I'd like you to start on a full-size humanoid for our catalogue: a head, two arms with grippers, and two jointed legs that stand on a low wheeled base instead of walking. The buyers are university robotics labs and small workshops. They want something that moves like a person and fetches and carries, without spending months on balance first. We'd build 100 a year, in our yellow.

It drives on level indoor floors at 1.2 m/s or better, goes through an ordinary door of 800 mm by 2 m, and turns on the spot in a 900 mm aisle with its arms down. It picks up things up to 50 mm across from benches 0.7 to 1.1 m high, and carries 15 kg in each hand. It has to hold that 400 mm out from the shoulder for as long as the job takes, and it must not tip with both hands full. I want four hours of mixed work on a charge. Labs will swap our hands for their own tools, so the wrist needs the ISO 9409-1-40-4-M6 face. People work beside it, so there's one stop on the robot and one in the supervisor's hand. Either must cut the drive power with no software in the way, and the robot may not drop its load or fold up when that happens.

It arrives in a crate and is set up with a workshop hoist, so keep the whole thing under 190 kg. A lab technician should be able to change a joint drive with hand tools. Remember that we're a machine shop: our mills have three axes, and two fitters put everything together by hand with a small press.

# The design

**What 15 kg a hand does to the body**

With the upper arm hanging and the forearm level, the grip lies 450 mm ahead of the shoulder: 290 mm of forearm and 160 mm of hand. There 15 kg gives 15 × 9.81 × 0.45 = 66 N m at both shoulder and elbow.

The legs see their worst case at the low bench. With the ankle at 38°, the knee at 84° and the hip at 70°, the shoulder drops from 1,525 to 1,266 mm. A hand 400 mm ahead and 0.7 m above the floor is then 693 mm from the shoulder, and the arm reaches 770. The two loads, 0.63 m ahead of the hips, give 185 N m. Trunk, head and arms, about 45 kg at 0.2 m, add 88. That is 137 N m a hip. About the ankles the like sum is 124 N m each.

**A base that turns in its own length**

The two driven wheels sit in the middle of the base, with four sprung castors round them. The bumpers are 614 × 554 mm, and the rear corners sweep a circle of about 780 mm. Driven wheels at the rear castors' place would sweep about 1,070 mm, too much for the aisle.

A 50 mm steel plate of 39 kg hangs under the rear. Its centre is 0.32 m behind the front castors' contact, which gives 122 N m against 82 N m from both loads at the low bench.

**Which joints turn and which are pushed**

Hip roll and yaw, the waist, the shoulders and the arms' twists get hollow strain wave units, 14 in all, in sizes of 110, 90 and 70 mm. Hip pitch, knees, ankles, elbows and wrists get 14 roller screw units that lie along the limbs. A rotary unit at the knee would carry the load (140 N m rated), but it is 119 mm long, and the thigh is 92 mm wide over its plates.

A screw on a plain crank loses its lever over the knee's 140°. A 45 mm arm falls to 15 mm at both ends, and the torque to a third. A rocker and a pair of couplers keep the lever between 34.7 and 45.3 mm, except in the last 15° to straight, where the load is least. The hip uses the same pieces with its crank set on by 35°.

Ankle and wrist are crosses, each worked by two screws that push together for one axis and against each other for the second. One ankle screw alone on its 36 mm lever gives 94 N m rated, and 124 are needed. The pair gives 187. The price is that both axes share the stroke, so the wrist loses yaw toward the ends of its pitch.

**Torque, axis by axis**

- Shoulder pitch and roll: 75 N m rated, 123 peak, against 66 and about 7 for the arm itself.
- Elbow: the same 73 N m, of 74 rated on its least lever of 16 mm.
- Wrist pitch: 15 kg at 160 mm is 24 N m, of 28 rated.
- Forearm twist: a hand bent 45° sideways puts the load about 130 mm off the axis, which is 19 N m, of 34.
- Arm twist: nothing while the upper arm hangs.
- Hip pitch: 137 N m, of 139 rated and 285 peak. The knee has the same drive and a smaller load.
- Waist roll: with the waist turned 90° and both loads 400 mm ahead, 294 N × 0.4 m = 118 N m and about 14 for the arms, of 140.
- Hip roll has the waist's unit and hip yaw the shoulder's.
- Neck: a 2 kg head 50 mm off its axis is 1 N m, of 3.
- Wheels: 2 × 15 N m on a 125 mm radius push with 240 N.
- Grip: 400 N a jaw holds 15 kg from a friction of 0.19 upward, so the fingers have rubber pads.

In the thigh screws a four-point bearing takes the 8.2 kN thrust. Near straight, the linkage doubles that to about 17 kN on the knee's 20 mm axle. Half of it over 12 mm between cheek and plate is 103 N m, or 140 MPa where the axle is hollow. The axle is 42CrMo4.

**Standing still when the power goes**

Every unit that carries load has a spring-applied brake. At the hip, 3 N m on a 3 mm lead holds 6.3 kN, against 3.9. At the elbow, 0.6 N m on a 1 mm lead holds 3.8 kN, against 3.6 at a right angle, before friction helps. At the least lever the load is 4.6 kN, so the elbow needs a stronger brake. Friction lets only 53% of a push turn the nut, so such a brake, closing at speed, can load the 7 kN screw with up to 4.6 / 0.53 = 8.7 kN, and screw and linkage must be worked out again for that force and any added length. The like sum for the present brakes gives 8.8 kN on the thigh screws, which peak at 8.2, 4.4 on the ankles' 4 and 1.9 on the wrists' 1.2, so these must be worked out too. The shoulder's 1 N m becomes 160 N m behind the 160:1 gear, which peaks at 123 and must be checked for a stop at speed. The arm twist's 0.4 N m becomes 64, against 73 from load and forearm with the upper arm level and the forearm swung sideways, so it needs a stronger brake, and its gear, which peaks at 64, must be checked for that load. The shoulder roll unit lies close above, so if the twist unit grows longer, the upper arm must too. The gripper's worm locks itself. The neck has no brake, so the head may nod.

The wheels' brakes close at once, and must not throw the robot over. Upright, with both loads 450 mm out, its 199 kg have their centre about 0.71 m up and 0.22 m behind the front castors' contact, so it tips from 9.81 × 0.22 / 0.71 = 3.0 m/s². With the loads 700 mm out that falls to about 2.2. Empty and rolling backward, the centre is 0.62 m up and 0.12 m ahead of the rear castors' contact, and the limit is 1.9. Brakes of 12 N m pull with 2 × 12 / 0.125 = 192 N, which gives 1.0 m/s² with full hands and 1.1 without. The price is 1.2 m to stop from 1.5 m/s, or 0.75 m from 1.2 m/s. The buyer must still say whether that is short enough beside people; if not, the top speed must fall. The wheel motors peak at 45 N m and could tip the robot in starting as well as in slowing, so the controller must keep both to 1.1 m/s².

The button on the base and the radio stop lie in two tested channels to a safety relay. It drops two contactors in series and the wheel driver's torque-off inputs.

**Frames for three-axis mills, skins for 100 sets**

Frames are 7075. Most plates are laser-cut and then drilled. Cradles, forks and bones are milled from block, each shaped so that straight set-ups reach every face. Unit housings are turned; end bells and rear brackets get bearing seat and register in one chucking. Crosses, couplers, spacers and axles are 42CrMo4. The base is welded from S235 sheet and tube.

Nine skins are moulded in PC-ABS: the trunk, the pelvis, and the shoulder and upper arm covers. The upper arm covers are symmetrical, and the shoulder covers are turned round for the other side, so one tool for each serves both arms. The helmet has webs inside a closed dome, which a plain mould couldn't release, so it is printed in PA12. The visor, cheeks, neck and elbow covers and shoulder lids are printed too.

**Bought parts**

We buy gear sets, frameless motors, roller screws, bearings, brakes, neck servos, grippers, hub motors, force sensors, computers, the radio stop with the sender for the supervisor's hand, and the 2.33 kWh battery. The battery fills the belly between the side plates. The wrist's force sensor carries the ISO tool face, so a lab's own tool replaces our tool plate and gripper.

**Cables through the joints**

Each limb is a chain: one cable brings 48 V and the bus to a drive, which hands both on to the next. Rotary units pass it through a tube in the middle. Elbows, hips and knees have loops held by ties. The legs' and base's cables leave the lower back in one loop, which lets the waist turn.

**Building and repair**

Drives are built and tested on the bench. The base comes first, then legs, pelvis, trunk, head and arms, and last most of the covers. Rotary units are held by six screws, with six more on the output. Screw units hang on pins with circlips, or on ball ends with one screw each, so no heat is needed. The press is for couplers, bushes and bearings.

**Check against the brief**

- Speed: met, 700°/s on a 250 mm wheel is 1.5 m/s, against 1.2.
- Door: met, 1,845 mm tall with straight legs, and about 620 mm over the hanging hands, for 2,000 × 800.
- Aisle: met, 780 of 900 mm.
- Benches and 50 mm grip: met by geometry; 400 mm out, the low bench takes 693 mm of the arm's 770 and the high one, upright, 584. The jaws open 64 mm.
- 15 kg held at 400 mm: met on paper upright and facing ahead, with the hand in line with the forearm: 59 N m and about 6 for the arm, of 75 at the shoulder and 74 at the elbow's least lever. At 450 mm both need about 73. Not shown at the low bench, where the hips use 137 of 139, or with the waist turned 90°, where it uses 132 of 140. Both sums rest on estimated masses, which must be worked out from the pieces; if they come out higher, these drives need more torque. Long holds are to be tested. The elbow's heat, about 16 W while moving, is to be tested.
- Tipping: met standing; hard braking is to be tested. On paper a stop at speed slows the robot at 1.1 m/s² at most, against the 1.9 that would tip it.
- Four hours: to be tested. Working with full loads takes about 480 W, and the electronics 61 W, which gives 4.3 hours without driving. Over four hours that leaves 41 W for driving, waist and neck, so the mix of work must be worked out first.
- Tool face: met, with the 25 mm pilot, the four M6 and the 6 mm hole for a locating pin, without which a lab's pinned tool wouldn't seat. The sensor is ordered with that hole.
- Stop: not met with the present brakes; the arm twist's can slip, and the elbow at its least lever relies on the screw's friction as well. On paper the others hold the load and the body at rest, but a stop at speed can load some screws and gears past their peaks, which must be worked out first. All are to be tested.
- Mass: met on estimate. The pieces add up to about 169 kg, against 190, of which the base with its counterweight takes 80.
- Hoist: two M8 eyes carry 140 kg each in a straight pull, so use a spreader. The path down through the joints is to be tested. The crate is still to be drawn.
- Changing a drive with hand tools: to be tried on the first robot.

Weak spots still open, of which the buyer must agree to the first four:
- 15 kg can't be held on a level, straight arm.
- With the hand bent fully toward its screws, the wrist's lever falls to about 12 mm and its rating to 19 N m, so a full load on a level hand can't be held there for long.
- With the upper arm level and the forearm swung sideways, the load asks 66 N m of a twist unit that peaks at 64, so the controller must read the load from the wrist's force sensor and refuse the pose. The brake must hold there even so, because a stop may follow a fault in the controller.
- Both feet are bolted down, so the legs move together and hardly sway.
- Some cables bend tightly at the ends of elbow and hip travel.
- The screw driver's multi-turn sensor needs its pin numbers checked before boards are ordered.

The model that follows still has the old brakes in the elbows and arm twists. Both hold up its release, because a load could come down on someone.

design.py (build123d, millimetres) builds the pieces and their assembly, and ends with product, the parts list, where each made piece names the folder of its shop programs. Its other words: bodies: what moves as one, the first standing still; joins: how the copies of a body hold; joints: a tree, each at 0 in the pose drawn; loops: pins that close a linkage; couples: gears, screws, belts and cables; rolls: how it runs on the floor; order: each copy with the way it comes from, and how far; show: about six seconds of the product at work; along: threaded on before the wire is fixed; yearly: how many are made in a year; spec: the ratings, loads, sizes and flows of such a product; drives: what moves each axis; tools: tool points with their payload; harnesses: wires and cables with their ends, holds and runs, cut to length; tolerances: datums, sizes and fits that matter, by piece. Part 1 of 6:

FILE: design.py
import math
from bisect import bisect
from contextlib import contextmanager
from functools import cache
from itertools import accumulate
from types import SimpleNamespace as Sizes

from build123d import *


# ---------------------------------------------------------------- Skeleton. The robot faces +x, and its left side is +y.
ANKLE_X, ANKLE_Z = -95, 190
SHANK, THIGH = 400, 400
HIP_Y = 120
HIP_YAW_Z = 60  # face of the yaw output above the pitch axis
HIP_ROLL_Z = 112  # hip roll and waist roll axes above the pitch axis
TRUNK = 330  # waist output to the shoulder line
SHOULDER_Y = 215
UPPER_ARM, FOREARM = 320, 290
NECK_X, NECK_Z = 10, 130

# Working pose and ranges, in degrees from the upright stance, but for the jaws, in mm
POSE = Sizes(ankle=29, knee=54, hip=46, neck_yaw=5, neck_pitch=10, jaws=30)
ARM_POSE = {
    "right": Sizes(pitch=3, roll=9, twist=0, elbow=9, forearm=-80, wrist=0),
    "left": Sizes(pitch=42, roll=29, twist=0, elbow=39, forearm=85, wrist=44),
}
RANGE = Sizes(
    ankle_roll=(-20, 20), ankle_pitch=(-35, 45), knee=(5, 145), hip_pitch=(-30, 105), hip_yaw=(-30, 60), hip_roll=(-15, 40),
    waist_roll=(-12, 12), waist_yaw=(-90, 90), shoulder_pitch=(-30, 120), shoulder_roll=(-10, 120), twist=(-90, 90),
    elbow=(-5, 130), wrist_pitch=(-45, 45), wrist_yaw=(-25, 25), neck_yaw=(-60, 60), neck_pitch=(-20, 40),
)
# The waist rolls as far as the gap over the hips allows, and the elbow closes until the forearm nears the biceps cover.
# The wrist's screws share their stroke: it has its whole yaw within 15 degrees of straight, and less toward the ends of its pitch.

# ---------------------------------------------------------------- Fastening and fits
# Screws are class 12.9. They, the rod ends, load cells and retaining nuts go in with medium thread locker.
PITCH = {2: 0.4, 2.5: 0.45, 3: 0.5, 4: 0.7, 5: 0.8, 6: 1, 8: 1.25, 10: 1.5}  # ISO 261
CLEAR = {2: 2.4, 2.5: 2.9, 3: 3.4, 4: 4.5, 5: 5.5, 6: 6.6, 8: 9, 10: 11}  # ISO 273
HEAD = {2: 3.8, 2.5: 4.5, 3: 5.5, 4: 7, 5: 8.5, 6: 10, 8: 13, 10: 16}  # ISO 4762
SINK = {2: 4.2, 2.5: 4.9, 3: 6.4, 4: 7.6, 5: 9.2, 6: 10.8, 8: 14, 10: 17}
LENGTHS = (4, 5, 6, 8, 10, 12, 14, 16, 18, 20, 25, 30, 35, 40, 45, 50)
LEAD_IN = 0.4
PILOT, PILOT_PLAY = 2.5, 0.04  # height of a centring spigot, and what comes off its diameter
PRESS, GLUE, RUN = 0.03, 0.06, 0.07  # glued seats take retaining compound
REGISTER, CLAMP_GAP = 2, 0.2  # height of the registers between the rings of a housing, and the gap that lets its screws clamp a bearing
SEAT_UNDER = 0.02  # interference of the seats of the rotors' rear bearings, and of the crank spacers
DOWEL_OVER, SLIP, DOWEL = 0.012, 0.02, 12  # m6 dowels are pressed into one piece and slip into the next; their usual length
PIN_UNDER, BUSH_OVER = 0.03, 0.03  # f7 pins and axles slide by hand into reamed bores and ISO 3547 bushes
FLANGES, END_FLOAT = {6: (12, 1), 8: (15, 1), 10: (18, 1), 12: (20, 1), 18: (26, 1), 20: (30, 1.5)}, 0.1  # ISO 3547 flanges by bore, which take the pivots' side loads
PIN_HEADS, PIN_END = {6: (9, 1.5), 8: (11, 1.5), 12: (16, 2)}, 1  # heads of the hinge pins, and what stands beyond their grooves
CIRCLIPS = {6: (5.7, 0.7, 1.3, 2.7), 8: (7.6, 0.8, 1.5, 3.2), 12: (11.5, 1, 1.8, 3.3)}  # DIN 471: groove, thickness, width, lugs
JAM_NUTS = {3: (5.5, 1.5), 8: (13, 4)}  # ISO 4035: across flats, height
# Bushes, lip seals and the other bearing rings are sold a little tight for their seats, and are drawn as they sit
BOARD = 1.6
PIN, HEAVY_PIN, PIN_PLAY = 1, 1.6, 0.2  # the limp leads of stators and brakes are soldered into their drivers, and are drawn straight


# ---------------------------------------------------------------- Rotary actuators: z = 0 is the mounting face, and the output points to +z
TUBE, SHAFT_END, SHAFT_BORE = 10, 15, 11  # cable tube and rotor shaft
CAP = Sizes(d=70, bore=55, pcd=62, high=11, roof=1.5, notch=13, screws=(45, 135, 225, 315))  # electronics cap of all three sizes
BRAKE = Sizes(d=44, high=10, pcd=38, disc=32, screws=(30, 150, 270), pins=(80, 100))
THIN_BRAKE = Sizes(boss=28, floor=1.5, high=7.1, disc=36)  # the smallest joint's brake lies round its rear bearing
PRELOAD = Sizes(lip=1, high=1.5, strip=(2, 0.5), squeeze=0.2)  # wave spring on the rotor's front bearing
PHASE_PCD, PHASES = 49, (252, 270, 288)
SOCKETS = Sizes(outer=26, inner=-19, high=3.7, pair=5.7, rod=20.5)  # mouths of the Micro-Fit headers on the drivers
CUP_SCREWS, CUP_PINS, CUP_PIN = (45, 90, 135, 225, 270, 315), (0, 180), 16  # places of screws and dowels, and the dowels' length; they carry the peak torque
LINK_DOWEL, MOUNT_DOWELS = 210, (15, 165)  # one dowel clocks the link on the output, and two take the torque from the circular spline to the actuator's plate
DOWEL_SLOT = 0.3  # what the dowels' slots in the bought gear parts are longer than wide
DOWEL_ZONE, RECESS_ZONE = 0.02, 0.025  # position tolerances, from the output bearing's seats: the link's dowel and the housing's two, and the output flange's recess
REAR_BEARING = (15, 24, 5)  # 6802


def rotary_sizes(**given):
    u = Sizes(**given)
    u.face = u.plate + 1
    u.z_bearing = -u.retainer - u.cross[2]
    u.z_cup = u.z_bearing - 2
    u.z_housing = u.z_cup - u.cup[1]
    u.z_spline = u.z_housing + u.spline
    u.z_case = -u.retainer - REGISTER
    u.z_stator = u.z_housing - 8
    u.z_bell = u.z_stator - u.stator[2] - 1
    u.z_front, u.z_back = u.z_housing - REGISTER, u.z_bell - REGISTER
    u.z_web = u.z_bell - 6
    u.slim = u.d == CAP.d
    u.z_spring = u.z_housing - PRELOAD.lip - PRELOAD.high
    u.z_encoder = u.z_web - (1 if u.slim else BRAKE.high) - 0.5
    u.z_board = u.z_encoder - 4.5
    u.z_clamp = u.z_bearing + 3
    u.z_floor = u.z_clamp + 5
    return u


# cross: crossed roller bearing; cup: flexspline of a short-cup set; stator: outside, bore, length; rated: the set's limit for mean torque;
# dowel_long: the length of the two dowels through the housing; preload: N, more than the wave generator's thrust at peak torque. Insides of the three sizes
R110 = rotary_sizes(d=110, plate=10, retainer=8, cross=(60, 90, 13), flange=70, recess=40, link_pcd=56, link=6, link_depth=11, pcd=100, case=4, mount=5,
                    cup=(82, 22), cup_pcd=28, cup_screw=5, dowel=4, spline=10, stator=(85, 46, 20), shaft=20, bearing=(17, 26, 5), dowel_long=50, preload=160,
                    ratio=160, rated=140, peak=220, speed=170)
R90 = rotary_sizes(d=90, plate=8, retainer=8, cross=(45, 70, 10), flange=54, recess=32, link_pcd=43, link=5, link_depth=9, pcd=80, case=4, mount=4,
                   cup=(64, 18), cup_pcd=22, cup_screw=4, dowel=5, spline=8, stator=(70, 40, 16), shaft=20, bearing=(17, 26, 5), dowel_long=45, preload=160,
                   ratio=160, rated=75, peak=123, speed=210)
R70 = rotary_sizes(d=70, plate=6, retainer=6, cross=(30, 55, 10), flange=38, recess=22, link_pcd=30, link=4, link_depth=7, pcd=62, case=3, mount=3,
                   cup=(52, 14), cup_pcd=16, cup_screw=3, dowel=4, spline=6, stator=(54, 31, 13), shaft=18, bearing=(15, 24, 5), dowel_long=36, preload=90,
                   ratio=160, rated=34, peak=64, speed=240)
NECK_SERVO = Sizes(d=56, long=46, plate=6, face=7, retainer=7, flange=34, recess=16, link_pcd=25, link=3, link_depth=6, pcd=48, mount=3, dowel=None)

# Cradles carry one actuator on the output of another. reach: output face to the carried axis; offset: driving axis to the carried mounting face
HIP_CRADLE = Sizes(on=R110, carries=R90, base=10, reach=61, offset=HIP_ROLL_Z - HIP_YAW_Z - R90.face)
WAIST_CRADLE = Sizes(on=R110, carries=R110, base=11, reach=75, offset=82)
SHOULDER_CRADLE = Sizes(on=R90, carries=R90, base=10, reach=66, offset=39)
ARM_CRADLE = Sizes(on=R90, carries=R70, base=10, reach=SHOULDER_CRADLE.offset + R90.face, offset=126, rib=(66, 6), rails=(18, 16.5, 82))
SADDLE = Sizes(wall=6, gap=1, short=8)  # the webs that run from a cradle's base round the carried actuator, to a little short of its axis
NECK_CRADLE = Sizes(on=NECK_SERVO, carries=NECK_SERVO, base=7, reach=71, offset=20)


# ---------------------------------------------------------------- Linear actuators: z = 0 is the middle of the rear eye, and the rod points to +z
LUGS, WIPER = (45, 135, 225, 315), 2


def linear_sizes(family, stroke, **own):
    a = Sizes(**{**vars(family), **own}, stroke=stroke)
    a.z_cap = a.eye + a.cell[1]
    a.z_board = a.z_cap + a.wall + a.room + BOARD
    a.z_shell = a.z_board + 5
    a.z_stator = a.z_shell + 6
    screw, motor = a.z_shell + 3 + a.roller[1] + stroke + 2, a.z_stator + a.stator[2] + 1 + a.brake[0] + 4 + a.main[2] + a.lock
    a.z_end = max(screw, motor)
    a.z_front = a.z_end - a.lock
    a.z_main = a.z_front - a.main[2]
    a.z_brake = a.z_main - 4 - a.brake[0]
    a.z_guide = a.z_end + 1
    a.z_nose = a.z_guide + a.guide[1] + WIPER + 1
    a.z_tip = a.z_nose + 1
    a.closed = a.z_tip + a.eye
    return a


# main and rear: bearings; roller, guide and cell (the load cell): diameter, length; stud and tip: threads of the cell and of the eyes; brake: length, N m;
# shank: the section of a rod that its guide keeps from turning. A round rod is kept from turning by its eye's pin, and lets both eyes line up; a keyed one has jam nuts. Insides
L70 = Sizes(d=70, waist=61, pcd=63, screw=4, stator=(56, 39, 85), nut=32, main=(35, 55, 10), rear=(30, 37, 4), lock=6, guide=(21, 8), rod=15, shank=None, roller=(5, 30), brake=(22, 3),
            lead=3, eye=22, cell=(30, 14), stud=(16, 1.5), tip=(10, 11), wall=8, room=10, board=47, pins=41, notch=23, rated=4000, peak=8200, speed=200, efficiency=0.78)
L60 = Sizes(d=60, waist=52, pcd=54, screw=3, stator=(48, 35, 65), nut=28, main=(30, 47, 9), rear=(25, 32, 4), lock=5, guide=(23, 7), rod=13.5, shank=(15, 12, 2), roller=(4.5, 22), brake=(18, 1.5),
            lead=3, eye=17, cell=(24, 10), stud=(12, 1), tip=(8, 8), wall=5, room=10, board=47, pins=41, notch=23, rated=2600, peak=4000, speed=220, efficiency=0.78)
L38 = Sizes(d=38, waist=32, pcd=33, screw=2, stator=(28, 19, 22), nut=13, main=(15, 28, 7), rear=(12, 18, 4), lock=4, guide=(13, 4), rod=6, shank=(6.5, 5, 1.2), roller=(1.8, 12), brake=(10, 0.15),
            lead=0.8, eye=11, cell=(14, 6), stud=(8, 0.75), tip=(3, 4.5), wall=4, room=8, board=28, pins=22, notch=16, rated=800, peak=1200, speed=90, efficiency=0.72)
THIGH_DRIVE, ANKLE_DRIVE, WRIST_DRIVE = linear_sizes(L70, 100), linear_sizes(L60, 85, eye=18), linear_sizes(L38, 40)
ELBOW_DRIVE = linear_sizes(L60, 48, stator=(48, 35, 40), shank=None, brake=(10, 0.6), lead=1, rated=4600, peak=7000, speed=110, efficiency=0.68)
LINEAR_PHASES, TWIN_LEADS, BRAKE_LEADS, MAGNET_SEAT = (128, 180, 232), (-5, 5), (58, 72), 6.1  # the larger motors have two leads of 2 mm2 a phase
BOARD_RING = Sizes(cord=1.5, seat=1.2, play=0.2)  # an O-ring presses the board onto the rear cap's ledge, whatever its thickness
FINS = Sizes(gap=4, t=2)  # on the elbow's actuator

# Four-bar linkages, about their joint's axis: x toward the linkage, z along the link that holds the actuator. Layers are half widths;
# bushes: lengths in the rocker and at the crank; bow: where and how far the rocker arches over the axle, its half depth there and beside the rod;
# lever: the rod's least arm about the joint, but for the last 15 degrees to straight, and its longest. Apart from the knee's outline
LEG_BAR = Sizes(drive=THIGH_DRIVE, anchor=(26, 300), pivot=(-18, 30), crank=(26, 22), rocker=94, coupler=65, pin=12, hub=10.5, bow=(33, 7.5, 8.5, 10), eye=(14, 14),
                rocker_y=16.7, coupler_y=(17, 23), cheek_y=(23.4, 34.4), plate_y=(36, 46), axle=20, cheek=19, slot=36, bushes=(17, 10), lever=(34.7, 45.3))
ARM_BAR = Sizes(drive=ELBOW_DRIVE, anchor=(34, 177), pivot=(-10, 30), crank=(22, 4), rocker=64.5, coupler=38, pin=8, hub=7.5, bow=(29, 4, 6, 6), eye=(10, 11),
                rocker_y=12.2, coupler_y=(12.5, 17.5), cheek_y=(17.8, 29.9), plate_y=(31, 37), axle=12, cheek=13, slot=28, bushes=(9.5, 10), lever=(16, 23.3))
SCOOP, RELIEF = 11.5, 4  # radius of the hollow in a fork that takes the rocker's hub, and the room round the crank pin's head and circlip
AXLE_HEAD, AXLE_CAP, AXLE_SCREW, AXLE_SINK = 12, 4, 5, 11.2  # what head and cap have over the axle's diameter, the cap's thickness, its screw and countersink
HIP_PHASE = 35  # the hip uses the knee's linkage, with its crank set on by this angle

# Cross joints: the bone stands along +z, and its two actuators lie toward -x. ball: diameter, neck, eye width, eye radius, length, screw.
# The trunnion turns in the bone's cheeks; the pin turns in the seat's posts, and runs through cross and trunnion, which locks the two together
ANKLE = Sizes(drive=ANKLE_DRIVE, top=(0, 243), heel=(-45, 18, 9), spread=31, ball=(19, 11.5, 9, 13, 24, 8), ball_foot=17, pin=12, bush=12, trunnion=18, block=(23.2, 12.2, 12), cheek_y=(13.3, 22.3), cheek=15,
              post=(24.3, 36, 10), foot=(80, 36, 46), pcd=66, screw=6, holes=(50, 130, 230, 310), sensor=(80, 24))
WRIST = Sizes(drive=WRIST_DRIVE, top=(0, 134), heel=(-22, 8, 4.5), spread=21.5, ball=(11, 6.2, 5, 8, 17, 4), ball_foot=9, pin=6, bush=7, trunnion=10, block=(11.2, 8, 7.5), cheek_y=(9.1, 15.1), cheek=9,
              post=(12.3, 18.3, 6), foot=(56, 20, 26), pcd=45, screw=4, holes=(50, 130, 230, 310), sensor=(56, 20))

# ---------------------------------------------------------------- Frames
SHANK_FLARE = (280, 345)  # where the bone widens to the knee
THIGH_SCREWS, ANCHOR_RADII = ((22, 324), (2, 308)), (13, 8)  # each anchor's screws, from the far joint, and its radii round pin and screws
THIGH_WINDOWS = (((32, 92, 12), (44, 130, 11), (24, 162, 9), (4, 96, 8)), ((42, 178, 8), (38, 262, 9), (16, 262, 8), (18, 196, 7)))
ARM_BLOCK = Sizes(back=-48, front=24, high=22, floor=7, screws=((14, -14), (-14, -14)))
ARM_COVER_SCREWS = ((17, -180), (17, -220), (-39, -180), (-25, -258))
FORK = Sizes(bridge=(-40, -45), legs=(35.5, 41.5), half=12, end=-126, screws=(-8, 8), dowel=(2.5, 10), notch=(2, 8.5), covers=((0, -104), (-4, -66)))
FOREARM_DISC = Sizes(d=62, high=7, foot=5, screws=((16, 19), (16, -19), (-16, 19), (-16, -19)), dowel=3, dowels=((0, 25), (0, -25)))
PELVIS_END, PELVIS_SCREWS = 60, ((-60, 36), (60, 36), (-60, -36), (60, -36))

# Trunk, about the middle of the shoulder line
FLOOR = Sizes(x=88, y=97, t=10)
FLOOR_DUCT = ((0, 0), (-45, 26), (-90, 26))  # takes the waist's cable under the battery
FLANK = Sizes(x=72, t=6, top=-118, screws=(-50, -25, 0, 25, 50), covers=((65, -317), (65, -185)))
DECK = Sizes(x=60, t=8)
BULKHEAD = Sizes(x=48, t=8, y=140, foot=104, top=52, foot_screws=(-70, 0, 70), side_screws=(-24, 24), top_screws=(-85, 85), cover_z=-88)
ROOF = Sizes(y=128, t=6, eye=114, post=18, covers=(47, 100), neck=(16, -20, 73))
BATTERY = Sizes(x=76, high=187, screws=((-62, -303), (62, -303), (-62, -156), (62, -156)), panel=(-97, -34), button=-216, charge=-248)
COMPUTER = Sizes(w=88, h=100, t=34, y=50, z=-45, screws=((-38, -44), (38, 44), (-38, 44), (38, -44)))
POWER_BOARD = Sizes(w=150, h=80, z=-45, lift=8, screws=((-70, -35), (70, -35), (-70, 35), (70, 35)), bus=(44, -10), fans=((57, 34), (-59, 34)))
POWER_SOCKETS = {  # Micro-Fit headers: pins in a row, mouth, the way it faces
    "J2": (4, (50, -39), 270), "J3": (2, (74, -8), 0), "J4": (2, (-74, -8), 180), "J5": (2, (-14, 39), 90), "J6": (2, (-55, -39), 270),
    "J7": (2, (23, -39), 270), "J8": (2, (-30, -39), 270), "J9": (6, (-4, -39), 270), "J10": (5, (36, 39), 90), "J11": (1, (-42, 39), 90),
}
FAN = Sizes(size=40, t=10, y=75, z=22, holes=32)
DECK_UNITS = {"Contactor": (0, -62), "Inertial unit": (0, 0), "Main fuse": (0, 52)}
UNIT_HOLES, RESISTOR_Y = ((-22, 0), (22, 0)), 117  # the brake resistor stands on the rear bulkhead's wing, behind a vent and clear of the battery
TIE_MOUNT = Sizes(w=12.5, foot=1, bridge=7, high=4.5, tunnel=(4.5, 2))

# Head, about the neck's pitch axis
HEAD_FRAME = Sizes(t=6, front=48, foot=52, top=104, half=24, screws=((-14, 94), (14, 94)))
CAMERA = Sizes(w=84, h=22, t=72, z=40, lenses=(-28, -8, 8, 28), screws=((-14, 59), (14, 59)))
VISOR_SCREWS, BROW_SCREWS = ((-31, 15), (31, 15), (-28, 1), (28, 1)), ((-47, 52), (47, 52))
HELMET_WEB, CHIN_WEB, BROW_WEB = 4, (80, 91), (107, 118)

# Gripper, from the wrist sensor's face, with ISO 9409-1-40-4-M6
GRIPPER = Sizes(w=112, t=52, high=76, shift=-26, plate=10, jaw=(22, 22, 8), stroke=32, finger=46, pad=2, screws=((-47, -19), (47, -19), (-47, 19), (47, 19)))
TOOL_PCD, TOOL_PILOT = 40, 25

# ---------------------------------------------------------------- Wheeled base
CHASSIS = Sizes(x=280, y=250, front=150, rear=30, z=104, t=6)
SKIRT = Sizes(t=2, z=30, rail=25, wall=1.5, gap=0.5)
WALL = Sizes(y=184, t=4, back=-228, front=232, top=236, peak=(-40, 388), feet=(-150, 150))
HOOD = Sizes(t=2, front=70, rear=-172)
WHEEL = Sizes(d=250, hub=180, motor=150, w=46, y=215, z=125, axle=16, flat=6)
WHEEL_MOUNT = Sizes(x=38, y=(148, 182), foot=14, screws=(-27, 27))
AXLE_CLAMP = Sizes(x=20, w=28, t=12, gap=0.5, screws=((-14, -8), (14, -8), (-14, 8), (14, 8)))  # 40 kN on the axle's flat holds 200 N m
CASTER = Sizes(d=60, w=26, trail=15, plate=66, holes=48, at=((232, 100), (232, -100), (-216, 170), (-216, -170)))
COUNTERWEIGHT = Sizes(t=50, back=-272, step=-165, front=40, tail=118, half=184, screws=((-190, 70), (-190, -70), (-15, 22), (-15, -22)))  # under the rear of the chassis, against the load in the hands
GUARD = Sizes(x=165, top=186, t=3)
SCANNER = Sizes(d=130, at=(-236, 95), post=78)
WHEEL_DRIVER = Sizes(x=140, w=96, long=150, high=32, screws=((-36, -69), (36, -69), (-36, 69), (36, 69)))
STOP_AT, RADIO_AT, BASE_CAMERA_AT = (0, 174), (-80, 0), (204, 0)
RESET_AT, BASE_UNITS = (76, 174), {"Safety relay": (140, -125), "Network switch": (140, 125)}
ANKLE_PAD = Sizes(size=100, screws=((-41, -41), (41, -41), (-41, 41), (41, 41)))

# ---------------------------------------------------------------- Sockets of the bought units: plug, mouth, the way out, the way along the pins.
X, Y, Z = (1, 0, 0), (0, 1, 0), (0, 0, 1)
NX, NY, NZ = (-1, 0, 0), (0, -1, 0), (0, 0, -1)
GH2, GH4, GH6, PA4, PA5, NANO4 = "JST GH 2", "JST GH 4", "JST GH 6", "JST PA 4", "JST PA 5", "Nano-Fit 2x2"
MF2, MF4, MF6, MF8, MF10 = (f"Micro-Fit 2x{pins}" for pins in range(1, 6))
MOUTHS = {GH2: (4.1, 4.6, 3.2), GH4: (6.6, 4.6, 3.2), GH6: (9.1, 4.6, 3.2), PA4: (10.4, 5.7, 4.7), PA5: (12.4, 5.7, 4.7), NANO4: (6.4, 6.9, 6.2),
          MF2: (4.3, 7.3, 6.2), MF4: (7.3, 7.3, 6.2), MF6: (10.3, 7.3, 6.2), MF8: (13.3, 7.3, 6.2), MF10: (16.3, 7.3, 6.2), "XT60": (16, 8.6, 8.2), "ferrule": (4, 4, 10)}
PORTS = {
    "Battery": {"out": ("XT60", (68, 41, -170), Z, Y), "charge": ("XT60", (*BATTERY.panel, BATTERY.charge), NX, Z)},
    "Main fuse": {"in": ("ferrule", (17, -5, 17), X, Y), "out": ("ferrule", (-9, 0, 26), Z, Y), "logic": ("ferrule", (-17, -5, 9), NX, Y)},
    "Contactor": {"in": ("ferrule", (9, 33, 38), Y, X), "out": ("ferrule", (-9, 33, 38), Y, X), "coil": (MF6, (-17, 14, 17), NX, Y)},
    "Inertial unit": {"data": (GH4, (8, 0, 16), Z, Y)},
    "Computer": {"right": (MF10, (14, 39, 15), Y, X), "left": (MF2, (-8, 39, 15), Y, X), "link a": (GH4, (34, 39, 12), Y, X), "link b": (GH4, (-34, 39, 12), Y, X),
                 "camera": (GH6, (-21, 39, 15), Y, X), "lower": (GH4, (9, -39, 14), NY, X)},
    "Neck servo": {"in": (PA4, (27.5, 4.5, -36), X, Z), "out": (PA4, (27.5, -4.5, -36), X, Z)},
    "Head camera": {"data": (GH6, (52, -8, 40), NX, Y)},
    "Micro drive": {"in": (NANO4, (10, -4, 5.3), X, Y), "out": (NANO4, (10, 4, 5.3), X, Y)},
    "Wrist force sensor": {"in": (NANO4, (0, -32, -13), NY, X), "out": (NANO4, (-32, 0, -13), NX, Y)},
    "Ankle force sensor": {"in": (GH4, (40, 0, -14), X, Y), "out": (GH4, (-40, 0, -14), NX, Y)},
    "Gripper": {"in": (NANO4, (-51, 0, -22), NX, Y)},
    "Wheel driver": {"in": (MF6, (-48, 0, 18), NX, Y), "right": (MF10, (-48, -48, 18), NX, Y), "left": (MF10, (-48, 48, 18), NX, Y), "stop": (MF4, (48, -44, 18), X, Y),
                     "rear": (GH4, (-48, -24, 18), NX, Y), "front": (GH2, (48, 44, 18), X, Y)},
    "Safety relay": {"main": (PA5, (-17, 20, 20), NX, Y), "loop": (MF8, (-17, -14, 20), NX, Y), "wheels": (MF4, (17, 14, 20), X, Y)},
    "Network switch": {"uplink": (GH4, (-17, -16, 16), NX, Y), "scanner": (GH6, (-17, 14, 16), NX, Y), "supply": (GH2, (17, -16, 16), X, Y), "camera": (GH6, (17, 14, 16), X, Y)},
    "Laser scanner": {"in": (GH6, (48, 0, 20), X, Y)},
    "Base camera": {"in": (GH6, (0, 0, 0), NZ, Y)},
    "Radio stop": {"in": (GH6, (0, 0, -12), NZ, Y)},
    "Stop button": {"in": (MF4, (0, 0, -30), NZ, X)},
    "Reset button": {"in": (MF2, (0, 0, -30), NZ, X)},
}

# ---------------------------------------------------------------- Skin: rows of height, half width, back, front and fullness
SKIN = 2.5
SEAM = 0.6
DRAFT, RISE = 1.5, 0.7  # of the shells' flanks, and of the mould's pull, which gives their tops and edges their draft
CHEST_ROWS = ((-170, 128, -108, 118, 5), (-138, 131, -109, 120, 5), (-92, 146, -110, 123, 4.6), (-40, 155, -110, 121, 4.6), (8, 156, -104, 110, 4.6), (44, 156, -92, 92, 4.6), (76, 153, -72, 64, 4.6))
COLLAR_ROWS = ((50, 104, -84, 78, 3.5), (78, 88, -72, 62, 3.5), (112, 74, -58, 46, 3.5))
COLLAR_TOP = ((-100, 104), (0, 107), (100, 46))
BELLY_ROWS = ((-337, 115.5, -95.5, 101, 5), (-307, 121, -101, 109, 5), (-230, 122, -104, 114, 5), (-112, 123, -101, 111, 5))
CHEST_FACETS = (((119, 0, -14), (1, 0.06, 0.44)), ((116, 103, 0), (1, 0.8, 0)), ((102, 0, 24), (1, 0, 0.62)))  # a point and the normal of each: above the chevron, down the side, and under the collar
BELLY_FACETS = (((110, 0, 0), (1, 0.04, 0)), ((109, 88, 0), (1, 1, 0)))  # from the middle ridge, and down the side
LOIN_OUTLET, LOIN_VENT = -250, ((-48, -205), (-81, -301))
CREASE = ((0, -140), (96, -128), (126, -148), (200, -148))
NECK_OPENING = Sizes(half=67, back=-50, front=92, r=24)
NECK_ROWS = ((58, 63, -48, 50, 3.2), (80, 58, -46, 47, 2.7), (104, 53, -44, 52, 2.2), (130, 51, -43, 58, 2), (165, 50, -42, 58, 2), (205, 48, -40, 56, 2))
NECK_TOP = ((-60, 210), (10, 150), (80, 128))
HELMET_ROWS = ((-45, 42, -10, 88, 2.8), (-15, 57, -40, 106, 2.6), (18, 71, -66, 138, 2.7), (54, 82, -84, 156, 2.7), (192, 86, -91, 141, 2.5))
CROWN, BROW_SLOPE = 96, 0.42
VISOR_LIP = Sizes(edge=((0, 68), (40, 67, 60), (70, 58)), step=1)  # the face below it is set back
VISOR_ARCH = Sizes(edge=((44, 158, 43), (60, 110, 60), (50, 50)), wide=1.2, deep=0.6)  # the line round the face's inner field
FACE_SEAM = Sizes(edge=((62, 68), (46, 130, 120), (10, 200)), wide=0.8, deep=0.6)  # between the face's frame and the crown
VISOR_EDGE = ((190, -8, 0), (84, -8, 3), (130, 52, 30), (76, 140, 90), (30, 206, 0), (190, 206, 0))
CHEEK_EDGE = ((140, -6, 0), (140, 26, 0), (98, 24, 10), (62, 72, 5), (42, 56, 5), (80, 0, 10))
# The chin is only as deep as the neck's ranges allow over throat and collar
JAW_EDGE = ((130, -60, 0), (130, -28, 0), (93, -28, 2), (79, -12, 14), (60, -9, 40), (18, -6, 40), (-64, 52, 30), (-120, 60, 0), (-120, -60, 0))
SHOULDER_LID = Sizes(r=46.7, t=1.5, pad=51, back=-58, arc=(-50, 88), screws=(-7, 7))  # closes the cap's opening over the roll actuator
SHOULDER_CAP = Sizes(r=57, half=68, foot=(53, -93), corner=13, edge=6, boss=(49, 45, 3), ring=(36, 38.5), cuff=(46, -52, 62), low=-131, screws=((-12, -75), (12, -75)), ties=((42, -70), (-42, -70)))
UPPER_ARM_ROWS = ((-335, 50, -66, 43, 3.2), (-262, 52, -87, 48, 3.2), (-210, 56, -85, 55, 3.4), (-175, 57, -80, 57, 3.4), (-134, 57, -74, 55, 3.4))
CUFF_VENTS = Sizes(count=7, pitch=6.5, low=-117, high=-109, lean=4, r=1.2)
BICEPS_FACETS = (((53, 0, -175), (1, 0, math.tan(math.radians(RISE)))), ((52, 35, -175), (1, 0.75, -0.04)))  # the flat front, and the corners beside it
ARM_PANEL = Sizes(edge=((0, -143), (30, -146, 6), (27, -232, 10), (0, -284), (-44, -268, 12), (-48, -147, 6)), high=1.5)  # raised on each flank of the upper arm
ELBOW_ROWS = ((-122, 45, -40, 39, 2.8), (-70, 47, -52, 41, 2.8), (5, 50, -56, 43, 3))
PELVIS_COVER = Sizes(depth=118, half=183, high=63, edge=40)


# ================================================================ Sketches and features
TOP, FRONT, SIDE = Plane.XY, Plane.YZ, Plane.XZ
UPRIGHT = Plane(origin=(0, 0, 0), x_dir=(0, 0, 1), z_dir=(1, 0, 0))
STANDING, HANGING = (Align.CENTER, Align.CENTER, Align.MIN), (Align.CENTER, Align.CENTER, Align.MAX)
CUT, KEEP, FAR = Mode.SUBTRACT, Mode.INTERSECT, 400


def polar(r, angle):
    return r * math.cos(math.radians(angle)), r * math.sin(math.radians(angle))


def on_circle(d, angles):
    return [polar(d / 2, angle) for angle in angles]


def six(d, first=0):
    return on_circle(d, range(first, 360, 60))


def turn(point, angle):
    x, y = polar(1, angle)
    return point[0] * x - point[1] * y, point[0] * y + point[1] * x


def top(z):
    return TOP.offset(z)


def under(z):
    return Plane(origin=(0, 0, z), x_dir=(1, 0, 0), z_dir=(0, 0, -1))


def flank(y):
    """The face at y that looks away from the middle plane; points on it are (x, z) through flank_points."""
    return Plane(origin=(0, y, 0), x_dir=(1, 0, 0), z_dir=(0, math.copysign(1, y), 0))


def flank_points(y, points):
    return [(x, -z if y > 0 else z) for x, z in points]


def end(x, way=None):
    """The face at x that looks along way; points on it are (y, z), with y turned round on a face that looks back."""
    way = way or math.copysign(1, x)
    return Plane(origin=(x, 0, 0), x_dir=(0, way, 0), z_dir=(way, 0, 0))


def outline(*corners):
    """A face inside straight lines from corner to corner (x, y, radius)."""
    points = [Vector(c[0], c[1]) for c in corners]
    edges, stops = [], []
    for k, corner in enumerate(corners):
        p, r = points[k], corner[2] if len(corner) > 2 else 0
        a, b = (points[k - 1] - p).normalized(), (points[(k + 1) % len(points)] - p).normalized()
        half = math.radians(a.get_angle(b)) / 2
        run = r / math.tan(half)
        stops.append((p + a * run, p + (a + b).normalized() * (r / math.sin(half) - r) if r else None, p + b * run))
    for (first, middle, last), following in zip(stops, stops[1:] + stops[:1]):
        if middle is not None:
            edges.append(Edge.make_three_point_arc(first, middle, last))
        if (following[0] - last).length > 1e-6:
            edges.append(Edge.make_line(last, following[0]))
    return Face(Wire(edges))


def belt(*wheels):
    """A face inside a belt that runs anticlockwise round circles (x, y, radius); it passes outside a circle of negative radius."""
    spans, edges = [], []
    for (x0, y0, r0), (x1, y1, r1) in zip(wheels, wheels[1:] + wheels[:1]):
        angle = math.degrees(math.atan2(y1 - y0, x1 - x0) - math.acos((r0 - r1) / math.hypot(x1 - x0, y1 - y0)))
        spans.append((Vector(x0, y0) + polar(r0, angle), Vector(x1, y1) + polar(r1, angle), angle))
    for k, (x, y, r) in enumerate(wheels):
        before, after = spans[k - 1], spans[k]
        if r:
            sweep = (after[2] - before[2]) % 360 if r > 0 else -((before[2] - after[2]) % 360)
            edges.append(Edge.make_three_point_arc(before[1], Vector(x, y) + polar(r, before[2] + sweep / 2), after[0]))
        edges.append(Edge.make_line(after[0], after[1]))
    return Face(Wire(edges))


def both_sides(*corners):
    """The corners of one half, followed by their mirror image about x = 0."""
    return *corners, *((-c[0], *c[1:]) for c in reversed(corners) if c[0])


def oblong(x0, x1, y0, y1, r=0):
    return outline((x0, y0, r), (x1, y0, r), (x1, y1, r), (x0, y1, r))


def disc(d, x=0, y=0):
    return Face(Wire.make_circle(d / 2, Plane(origin=(x, y, 0))))


def prism(plane, face, start, stop):
    return Solid.extrude(plane.offset(start) * face, plane.z_dir * (stop - start))


def slab(plane, face, start, stop, mode=Mode.ADD):
    """Extrudes a sketch between two heights above its plane."""
    extrude(plane.offset(start) * face, amount=stop - start, dir=plane.z_dir, mode=mode)


def across(face, half, mode=Mode.ADD):
    """Extrudes a side view to both sides."""
    slab(SIDE, face, -half, half, mode)


def spin(*steps, edge=LEAD_IN, mode=Mode.ADD):
    """Revolves a profile of (diameter, z) about z, with a lead-in chamfer on each square outside edge."""
    points = [Vector(d / 2, 0, z) for d, z in steps]
    points = [p for k, p in enumerate(points) if (p - points[k - 1]).length > 1e-6]
    sense = sum(a.cross(b).Y for a, b in zip(points, points[1:] + points[:1]))
    profile = []
    for before, p, after in zip(points[-1:] + points, points, points[1:] + points[:1]):
        a, b = p - before, after - p
        outside = edge and p.X > 0 and a.cross(b).Y * sense > 0 and abs(a.dot(b)) < 1e-6 and min(a.length, b.length) > 2.2 * edge
        profile += [p - a.normalized() * edge, p + b.normalized() * edge] if outside else [p]
    revolve(Face(Wire.make_polygon(profile)), Axis.Z, mode=mode)


def sleeve(bore, d, z0, z1, edge=LEAD_IN, mode=Mode.ADD):
    spin((bore, z0), (d, z0), (d, z1), (bore, z1), edge=edge, mode=mode)


def drill(plane, points, d, depth):
    with Locations(*[plane * Pos(*p) for p in points]):
        Cylinder(d / 2, depth, align=HANGING, mode=CUT)


def posts(plane, points, d, high):
    with Locations(*[plane * Pos(*p) for p in points]):
        Cylinder(d / 2, high, align=STANDING)


def tap(plane, points, m, depth):
    """Blind threads, with the core hole three pitches deeper."""
    drill(plane, points, m, depth)
    drill(plane, points, round(m - PITCH[m], 1), depth + 3 * PITCH[m])


def counterbore(plane, points, m, through, sunk=None):
    drill(plane, points, CLEAR[m], through)
    drill(plane, points, SINK[m], sunk or m + 0.2)


def dowel_seats(plane, points, d, depth):
    """Reamed blind, with the drilled hole a little deeper."""
    drill(plane, points, d, depth)
    drill(plane, points, d - 0.2, depth + 0.6)


def dowel_slots(plane, pcd, angles, wide, depth):
    """Radial, so that a dowel bears on their flanks only."""
    for angle in angles:
        slab(plane, belt(*((*polar((pcd + s * DOWEL_SLOT) / 2, angle), wide / 2) for s in (-1, 1))), -depth, 0, CUT)


def link_dowel(u):
    return on_circle(u.link_pcd, [LINK_DOWEL])


def cable_hole(u):
    return round(0.65 * u.recess)


def output_seat(u, thick, face=TOP):
    """The spigot and the holes for screws, dowel and cable of a link that stands on an actuator's output."""
    slab(face, disc(u.recess - PILOT_PLAY), -PILOT, 0)
    counterbore(face.offset(thick), six(u.link_pcd), u.link, thick)
    drill(face.offset(thick), [(0, 0)], cable_hole(u), thick + PILOT)
    if u.dowel:
        drill(face.offset(thick), link_dowel(u), u.cup_screw + SLIP, thick)


def actuator_seat(u, face, at=(0, 0), clock=270):
    """The bore, screw holes and dowel holes of a plate that an actuator is bolted behind; face is the plate's outer face."""
    drill(face, [at], u.flange + 2, u.plate)
    counterbore(face, [(at[0] + x, at[1] + y) for x, y in six(u.pcd)], u.mount, u.plate)
    if u.dowel:
        drill(face, [(at[0] + x, at[1] + y) for x, y in on_circle(u.pcd, [clock + a for a in MOUNT_DOWELS])], u.dowel + SLIP, u.plate)


def sockets(unit):
    for kind, at, out, row in PORTS.get(unit, {}).values():
        wide, high, deep = MOUTHS[kind]
        slab(Plane(origin=at, z_dir=out, x_dir=row), oblong(-wide / 2, wide / 2, -high / 2, high / 2), -deep, 1, CUT)


def tapped(d, start, stop, pitch=None, male=False):
    return {"male": male, "d": d, "pitch": pitch or PITCH[d], "from": list(start), "to": list(stop)}


def tapped_holes(plane, points, m, depth):
    return [tapped(m, plane.from_local_coords((*p, 0)), plane.from_local_coords((*p, -depth))) for p in points]


# ---------------------------------------------------------------- Lofted skins
def section(x, y0, y1, z0, z1, n, draft=0):
    """The outline across X at x. n: 2 an ellipse, 3 full, 6 nearly square. With draft it is widest at the parting, and narrows by that angle."""
    y, half, mid, edges, taper = (y0 + y1) / 2, (y1 - y0) / 2, 0 if draft else (z0 + z1) / 2, [], math.tan(math.radians(draft))
    for high in (z1 - mid, z0 - mid):
        turns = [k * math.pi / 200 for k in range(201)]
        fine = [(y + half * math.copysign(abs(math.cos(t)) ** (2 / n), math.cos(t)), mid + high * (math.sin(t) ** (2 / n) if 0 < k < 200 else 0)) for k, t in enumerate(turns)]
        fine = [(y + (p - y) * (1 - taper * abs(q - mid) / half), q) for p, q in fine]
        run = [0, *accumulate(math.dist(a, b) for a, b in zip(fine, fine[1:]))]
        spots = [(bisect(run, s := run[-1] * k / 16) - 1, s) for k in range(1, 16)]
        points = [fine[0], *([p + (q - p) * (s - run[i]) / (run[i + 1] - run[i]) for p, q in zip(fine[i], fine[i + 1])] for i, s in spots), fine[-1]]
        ways = [Vector(0, -taper, math.copysign(1, way * high)) * (run[-1] / 16) for way in (1, -1)]
        edges.append(Edge.make_spline([Vector(x, *p) for p in points], ways, parameters=list(range(17)), scale=False))
    return Wire(edges)


def closing(row, depth, how, slope=0):
    """Rows that close the top over depth: a "dome", whose front may slope back, or "flat" with an edge of that radius."""
    x, y0, y1, z0, z1, n = row
    y, mid, rows = (y0 + y1) / 2, (z0 + z1) / 2, []
    for f in (1, 0.99, 0.97, 0.93, 0.87, 0.8, 0.7, 0.6, 0.5, 0.4, 0.3, 0.2, 0.12):
        fy = fz = f if how == "dome" else 1
        edge, rise = depth * (1 - f) * (how == "flat"), depth * math.sqrt(1 - f * f)
        rows.append((x - depth + rise, y + (y0 - y) * fy + edge, y + (y1 - y) * fy - edge, mid + (z0 - mid) * fz + edge, mid + (z1 - mid - slope * rise) * fz - edge, n))
    return rows


def even(rows):
    """Rows at even steps, on curves that pass through the given ones and never overshoot them."""
    steps = [math.hypot(b[0] - a[0], max(abs(v - u) for u, v in zip(a[1:5], b[1:5]))) for a, b in zip(rows, rows[1:])]
    rates = [[(v - u) / h for u, v in zip(a, b)] for a, b, h in zip(rows, rows[1:], steps)]
    slopes = [rates[0], *([2 * p * q / (p + q) if p * q > 0 else 0 for p, q in zip(a, b)] for a, b in zip(rates, rates[1:])), rates[-1]]
    out, count = [], min(max(round(sum(steps) / 11), 10), 28)
    for i in range(count):
        s, k = i * sum(steps) / (count - 1), 0
        while k < len(steps) - 1 and s > steps[k]:
            s, k = s - steps[k], k + 1
        t, h = s / steps[k], steps[k]
        out.append([(1 + 2 * t) * (1 - t) ** 2 * a + t * (1 - t) ** 2 * h * p + t * t * (3 - 2 * t) * b + t * t * (t - 1) * h * q for a, b, p, q in zip(rows[k], rows[k + 1], slopes[k], slopes[k + 1])])
    return out


@cache
def lofted(rows, wall=0.0, closed=None, draft=0):
    """A smooth upright solid through rows. closed: (depth, how) closes its top. With wall: the room inside, which runs past an open end."""
    rows = [(z, -half, half, back, front, n) for z, half, back, front, n in rows]
    if wall:
        near = [(rows[max(k - 1, 0)], rows[min(k + 1, len(rows) - 1)]) for k in range(len(rows))]
        rows = [(r[0], *(r[i] + wall * math.hypot(1, (b[i] - a[i]) / (b[0] - a[0])) * (1 if i % 2 else -1) for i in range(1, 5)), r[5]) for r, (a, b) in zip(rows, near)]
        rows[0], rows[-1] = (rows[0][0] - 1, *rows[0][1:]), (rows[-1][0] + (-wall if closed else 1), *rows[-1][1:])
    if closed:
        rows = rows[:-1] + closing(rows[-1], closed[0] - wall, *closed[1:])[:-3 if wall and draft else None]
    return Solid.make_loft([UPRIGHT * section(*row, draft) for row in even(rows)])


def rods(plane, points, d, long):
    return [Solid.make_cylinder(d / 2, long, Plane(origin=plane.from_local_coords((*p, 0)), z_dir=plane.z_dir)) for p in points]


def half_of(way):
    """What is cut from a cover to leave its front (1) or back (-1) half."""
    return prism(FRONT, oblong(-FAR, FAR, -FAR, FAR), way * SEAM / 2, -way * FAR)


def flared(plane, face, long):
    """A prism that widens by a degree as it leaves the plane."""
    far = plane.offset(long) * face.outer_wire().offset_2d(long * math.tan(math.radians(1)))
    return Solid.make_loft([plane * face.outer_wire().offset_2d(0.001), far], ruled=True)


def cones(plane, points, d, long):
    return [Solid.make_cone(d / 2, d / 2 + long * math.tan(math.radians(0.6)), long, Plane(origin=plane.from_local_coords((*p, 0)), z_dir=plane.z_dir)) for p in points]


def recesses(plane, points, long=60, d=6.4, hole=CLEAR[3], floor=SKIN):
    """The core pins of recessed screws; plane is the face that their bosses stand on."""
    return [a.fuse(b) for a, b in zip(cones(plane.offset(floor), points, d, long), rods(plane.offset(-1), points, hole, floor + 2))]


COVER_FLOOR = SKIN


def cover_holes(plane, points, long=60):
    """Recessed M3 screws in the bosses of a cover; plane is the frame's face that they stand on."""
    drill(plane.offset(long), points, CLEAR[3], long + 1)
    drill(plane.offset(long), points, 6.6, long - COVER_FLOOR)


def boss_rods(seats):
    return [rod for plane, points in seats for rod in rods(plane, points, 11, 60)]


# ================================================================ Standard parts
def make_screw(m, length):
    """ISO 4762."""
    with BuildPart() as screw:
        spin((0, -length), (0.77 * m, -length), (m, 0.12 * m - length), (m, 0), (HEAD[m], 0), (HEAD[m], 0.9 * m), (0.9 * HEAD[m], m), (0, m), edge=0)
        slab(top(m), outline(*on_circle(0.95 * m, range(0, 360, 60))), -0.55 * m, 0, CUT)
    return screw.part


def make_tapping_screw(length):
    with BuildPart() as screw:
        spin((0, -length), (0.6, -length), (2.9, 2.3 - length), (2.9, 0), (5.5, 0), (5.5, 1.4), (3.6, 2.4), (0, 2.4), edge=0)
    return screw.part


def make_ring(bore, d, high):
    """Bushes, spacers, seals and pins."""
    with BuildPart() as ring:
        sleeve(bore, d, 0, high, edge=min(0.3, (d - bore) / 6))
    return ring.part


def make_pin(d, long):
    """A dowel."""
    return make_ring(0, d + DOWEL_OVER, long)


def make_hinge_pin(d, grip):
    """With a head, and a groove for a circlip; z = 0 is under the head."""
    (head, high), (groove, clip, _, _), shank = PIN_HEADS[d], CIRCLIPS[d], d - PIN_UNDER
    near, far = -grip - END_FLOAT, -grip - END_FLOAT - clip - 0.1
    with BuildPart() as pin:
        spin((0, high), (head - 1, high), (head, high - 0.5), (head, 0), (shank, 0), (shank, near), (groove, near), (groove, far), (shank, far), (shank, far - PIN_END + 0.3),
             (shank - 0.6, far - PIN_END), (0, far - PIN_END), edge=0)
    return pin.part


def make_circlip(d):
    """DIN 471, as it sits in its groove; its lugs point to +x."""
    groove, thick, wide, lug = CIRCLIPS[d]
    eyes = [((groove + lug) / 2 - 0.4, s * (lug / 2 + 0.3)) for s in (1, -1)]
    with BuildPart() as clip:
        slab(TOP, disc(groove + 1.6 * wide, -0.2 * wide), 0, thick)
        posts(TOP, eyes, lug, thick)
        drill(top(thick), [(0, 0)], groove, thick)
        drill(top(thick), eyes, 0.4 * lug, thick)
        slab(TOP, oblong(0, d, -0.5, 0.5), 0, thick, CUT)
    return clip.part


def make_jam_nut(m):
    """ISO 4035."""
    flats, high = JAM_NUTS[m]
    with BuildPart() as nut:
        slab(TOP, outline(*six(flats / math.cos(math.radians(30)))), 0, high)
        spin((m, 0), (flats - 0.2, 0), (1.2 * flats, 0.07 * flats), (1.2 * flats, high - 0.07 * flats), (flats - 0.2, high), (m, high), edge=0, mode=KEEP)
    return nut.part


def make_o_ring(bore, cord):
    with BuildPart() as ring:
        Torus((bore + cord) / 2, cord / 2)
    return ring.part


def make_wave_spring(d):
    """For a bearing of that outside diameter, with three waves; drawn a little higher than it sits."""
    (wide, t), high, half = PRELOAD.strip, PRELOAD.high + PRELOAD.squeeze, 0.3 * d
    wave = outline((-half, 0), (-1, high - t), (1, high - t), (half, 0), (half, t), (1, high), (-1, high), (-half, t))
    with BuildPart() as spring:
        slab(TOP, disc(d), 0, t)
        for angle in (0, 120, 240):
            slab(FRONT.rotated((0, 0, angle)), oblong(-half, half, 0, t), d / 4, d, CUT)
            slab(FRONT.rotated((0, 0, angle)), wave, d / 4, d)
        sleeve(d - 2 * wide - 0.3, d - 0.3, 0, high, edge=0, mode=KEEP)
    return spring.part

def bush_d(pin):
    return pin + (3 if pin >= 20 else 2)


def make_bush(pin, long):
    return make_ring(pin + BUSH_OVER, bush_d(pin), long)


def make_flanged_bush(pin, long):
    """z = 0 is the face that its flange lies on."""
    d, thick = FLANGES[pin]
    with BuildPart() as bush:
        spin((pin + BUSH_OVER, thick - long), (bush_d(pin), thick - long), (bush_d(pin), 0), (d, 0), (d, thick), (pin + BUSH_OVER, thick), edge=0.3)
    return bush.part


def make_countersunk_screw():
    """ISO 10642 M5x12."""
    with BuildPart() as screw:
        spin((0, -12), (3.9, -12), (5, -11.4), (5, -3.1), (11.2, 0), (0, 0), edge=0)
        slab(TOP, outline(*six(3.5)), -2, 0, CUT)
    return screw.part


def raceway(bore, d, high, play=0.0):
    """The inner ring's outside, with the groove in which the rolling elements run."""
    race, sunk = round(bore + (d - bore) * 0.32, 1) + play, round((d - bore) * 0.13, 1)
    return (race, 0.3 * high + play / 2), (race - sunk, 0.4 * high + play / 2), (race - sunk, 0.6 * high - play / 2), (race, 0.7 * high - play / 2)


def make_inner_ring(bore, d, high):
    """A rolling bearing's inner ring."""
    groove = raceway(bore, d, high)
    with BuildPart() as ring:
        spin((bore, 0), (groove[0][0], 0), *groove, (groove[0][0], high), (bore, high), edge=0.3)
    return ring.part


def make_outer_ring(bore, d, high):
    """A rolling bearing's outer ring, with its rolling elements and seals set back between the rings."""
    elements, land = raceway(bore, d, high, 0.1)[::-1], round(bore + (d - bore) * 0.7, 1)
    with BuildPart() as ring:
        spin((elements[0][0], 0.3), (land, 0.3), (land, 0), (d, 0), (d, high), (land, high), (land, high - 0.3), (elements[0][0], high - 0.3), *elements, edge=0.3)
    return ring.part


# ================================================================ Rotary actuator
def make_retainer(u):
    """Centres on the output bearing's outer ring and clamps it, holds the lip seal and takes the mounting screws."""
    skirt, bore = u.z_case + CLAMP_GAP, u.cross[1] + SLIP
    with BuildPart() as retainer:
        spin((u.flange + 1, 0), (u.d, 0), (u.d, skirt), (bore, skirt), (bore, -u.retainer), (u.flange + 8, -u.retainer), (u.flange + 8, 4.5 - u.retainer), (u.flange + 1, 4.5 - u.retainer))
        counterbore(TOP, six(u.pcd), u.case, -skirt)
        drill(TOP, six(u.pcd, 30), u.mount, -skirt)
        drill(TOP, on_circle(u.pcd, MOUNT_DOWELS), u.dowel, -skirt)
    return retainer.part


def make_gear_case(u):
    """One bore on either side of a lip: for the output bearing, and for the circular spline's register."""
    bore, lip = u.cross[1], u.z_bearing - 2.5
    with BuildPart() as case:
        spin((bore, u.z_case), (u.d, u.z_case), (u.d, u.z_spline), (bore, u.z_spline), (bore, lip), (bore - 6, lip), (bore - 6, u.z_bearing), (bore, u.z_bearing))
        drill(top(u.z_case), six(u.pcd), CLEAR[u.case], u.z_case - u.z_spline)
        drill(top(u.z_case), on_circle(u.pcd, MOUNT_DOWELS), u.dowel + SLIP, u.z_case - u.z_spline)
    return case.part


def case_thread(u):
    return max(3 * u.case, 10)


def make_motor_housing(u):
    """Its spigot centres the rotor, and so the wave generator, in the circular spline. The front bearing slides in its seat, against a wave spring."""
    seat, lip, step, spigot = u.bearing[1] + SLIP, u.z_housing - PRELOAD.lip, u.stator[0] - 3, u.cross[1] - SLIP
    with BuildPart() as housing:
        spin((seat - 4, u.z_housing), (spigot, u.z_housing), (spigot, u.z_front), (u.d, u.z_front), (u.d, u.z_back), (u.stator[0] + GLUE, u.z_back), (u.stator[0] + GLUE, u.z_stator), (step, u.z_stator),
             (step, u.z_stator + 0.8), (seat, u.z_stator + 0.8), (seat, lip), (seat - 4, lip), edge=0.3)
        tap(top(u.z_front), six(u.pcd), u.case, case_thread(u))
        tap(under(u.z_back), on_circle(u.pcd, CAP.screws), 3, 7)
    return housing.part


def make_end_bell(u):
    """Carries the rear rotor bearing, the brake and the driver board."""
    seat, lip = REAR_BEARING[1] - SEAT_UNDER, u.z_bell - REAR_BEARING[2]
    with BuildPart() as bell:
        spin((seat, u.z_bell), (u.stator[0] - 4, u.z_bell), (u.stator[0] - 4, u.z_bell + 0.9), (u.stator[0], u.z_bell + 0.9), (u.stator[0], u.z_back), (u.d, u.z_back),
             *([] if u.slim else [(u.d, u.z_web), (CAP.d, u.z_web)]), (CAP.d, u.z_board), (CAP.bore, u.z_board), (CAP.bore, u.z_web), (seat - 2.5, u.z_web), (seat - 2.5, lip), (seat, lip))
        drill(top(u.z_bell + 1), on_circle(PHASE_PCD, PHASES), 2.7, 7)
        drill(under(u.z_board), [(SOCKETS.inner - 9.5, 0)], 10, 3)
        if u.slim:
            sleeve(THIN_BRAKE.boss, BRAKE.d + GLUE, u.z_web, u.z_bell - THIN_BRAKE.floor, edge=0, mode=CUT)
            drill(top(u.z_back), on_circle(CAP.pcd, CAP.screws), CLEAR[3], u.z_back - u.z_board)
        else:
            drill(top(u.z_back), on_circle(u.pcd, CAP.screws), CLEAR[3], u.z_back - u.z_web)
            drill(top(u.z_bell), on_circle(BRAKE.pcd, BRAKE.screws), 2.5, 6)
            tap(under(u.z_board), on_circle(CAP.pcd, CAP.screws), 3, 8)
    return bell.part


def make_driver_cap():
    """Clamps the driver board by its rim; both plugs lie in the slot."""
    with BuildPart() as cap:
        spin((CAP.bore, 0), (CAP.d, 0), (CAP.d, 1.5 - CAP.high), (CAP.d - 3, -CAP.high), (0, -CAP.high), (0, CAP.roof - CAP.high), (CAP.bore, CAP.roof - CAP.high))
        slab(TOP, oblong(SOCKETS.inner - 13.3, CAP.d, -CAP.notch / 2, CAP.notch / 2, 3.5), -CAP.high, 0, CUT)
        counterbore(under(-CAP.high), on_circle(CAP.pcd, CAP.screws), 3, CAP.high)
    return cap.part


def header_pegs(rows, mouth, facing):
    """The holes for a Micro-Fit header's pegs."""
    sides = (0,) if rows < 4 else (1.5 * rows - 3.64, 3.64 - 1.5 * rows)
    drill(top(BOARD), [tuple(Vector(mouth) + turn((-4.6, y), facing))[:2] for y in sides], 3, BOARD)


def make_rotary_board():
    with BuildPart() as board:
        slab(TOP, disc(CAP.d), 0, BOARD)
        drill(top(BOARD), [(0, 0)], TUBE + 1.5, BOARD)
        for x in (SOCKETS.outer, SOCKETS.inner):
            header_pegs(2, (x, 0), 0)
        drill(top(BOARD), on_circle(CAP.pcd, CAP.screws), 3.2, BOARD)
        drill(top(BOARD), on_circle(PHASE_PCD, [-a for a in PHASES]) + on_circle(BRAKE.pcd, [-a for a in BRAKE.pins]), PIN + PIN_PLAY, BOARD)
    return board.part


def cup_holes(u, z, d, depth, play=SLIP):
    """For the six screws and two dowels that hold flange, clamp and flexspline together."""
    drill(top(z), on_circle(u.cup_pcd, CUP_SCREWS), d, depth)
    drill(top(z), on_circle(u.cup_pcd, CUP_PINS), u.cup_screw + play, depth)


def make_output_flange(u):
    land = u.cross[0] + (u.cross[1] - u.cross[0]) * 0.28
    with BuildPart() as flange:
        spin((u.recess, u.face), (u.flange, u.face), (u.flange, 0.6 - u.retainer), (round(land), 0.6 - u.retainer), (round(land), -u.retainer), (u.cross[0], -u.retainer), (u.cross[0], u.z_clamp),
             (TUBE, u.z_clamp), (TUBE, u.z_floor), (u.recess, u.z_floor))
        tap(top(u.face), six(u.link_pcd), u.link, u.link_depth)
        dowel_seats(top(u.face), link_dowel(u), u.cup_screw, DOWEL / 2)
        cup_holes(u, u.z_floor, CLEAR[u.cup_screw], u.z_floor - u.z_clamp, 0)
    return flange.part


def make_bearing_clamp(u):
    """Its hub centres in the output bearing and stops short of the flange, so that its lip clamps the inner ring."""
    hub, lip, face = u.cross[0] - PILOT_PLAY, u.cross[0] + 6, u.z_clamp - CLAMP_GAP
    with BuildPart() as clamp:
        spin((SHAFT_BORE, u.z_cup), (lip, u.z_cup), (lip, u.z_bearing), (hub, u.z_bearing), (hub, face), (SHAFT_BORE, face), edge=0.3)
        cup_holes(u, face, CLEAR[u.cup_screw], face - u.z_cup)
    return clamp.part


def make_cable_tube(u):
    """Turns with the output, and brings its angle to the board."""
    with BuildPart() as tube:
        spin((TUBE - 1.7, u.z_floor), (TUBE + PRESS, u.z_floor), (TUBE + PRESS, u.z_clamp), (TUBE - GLUE, u.z_clamp - 1), (TUBE - GLUE, u.z_encoder - 2.5), (TUBE - 1.7, u.z_encoder - 2.5), edge=0.2)
    return tube.part
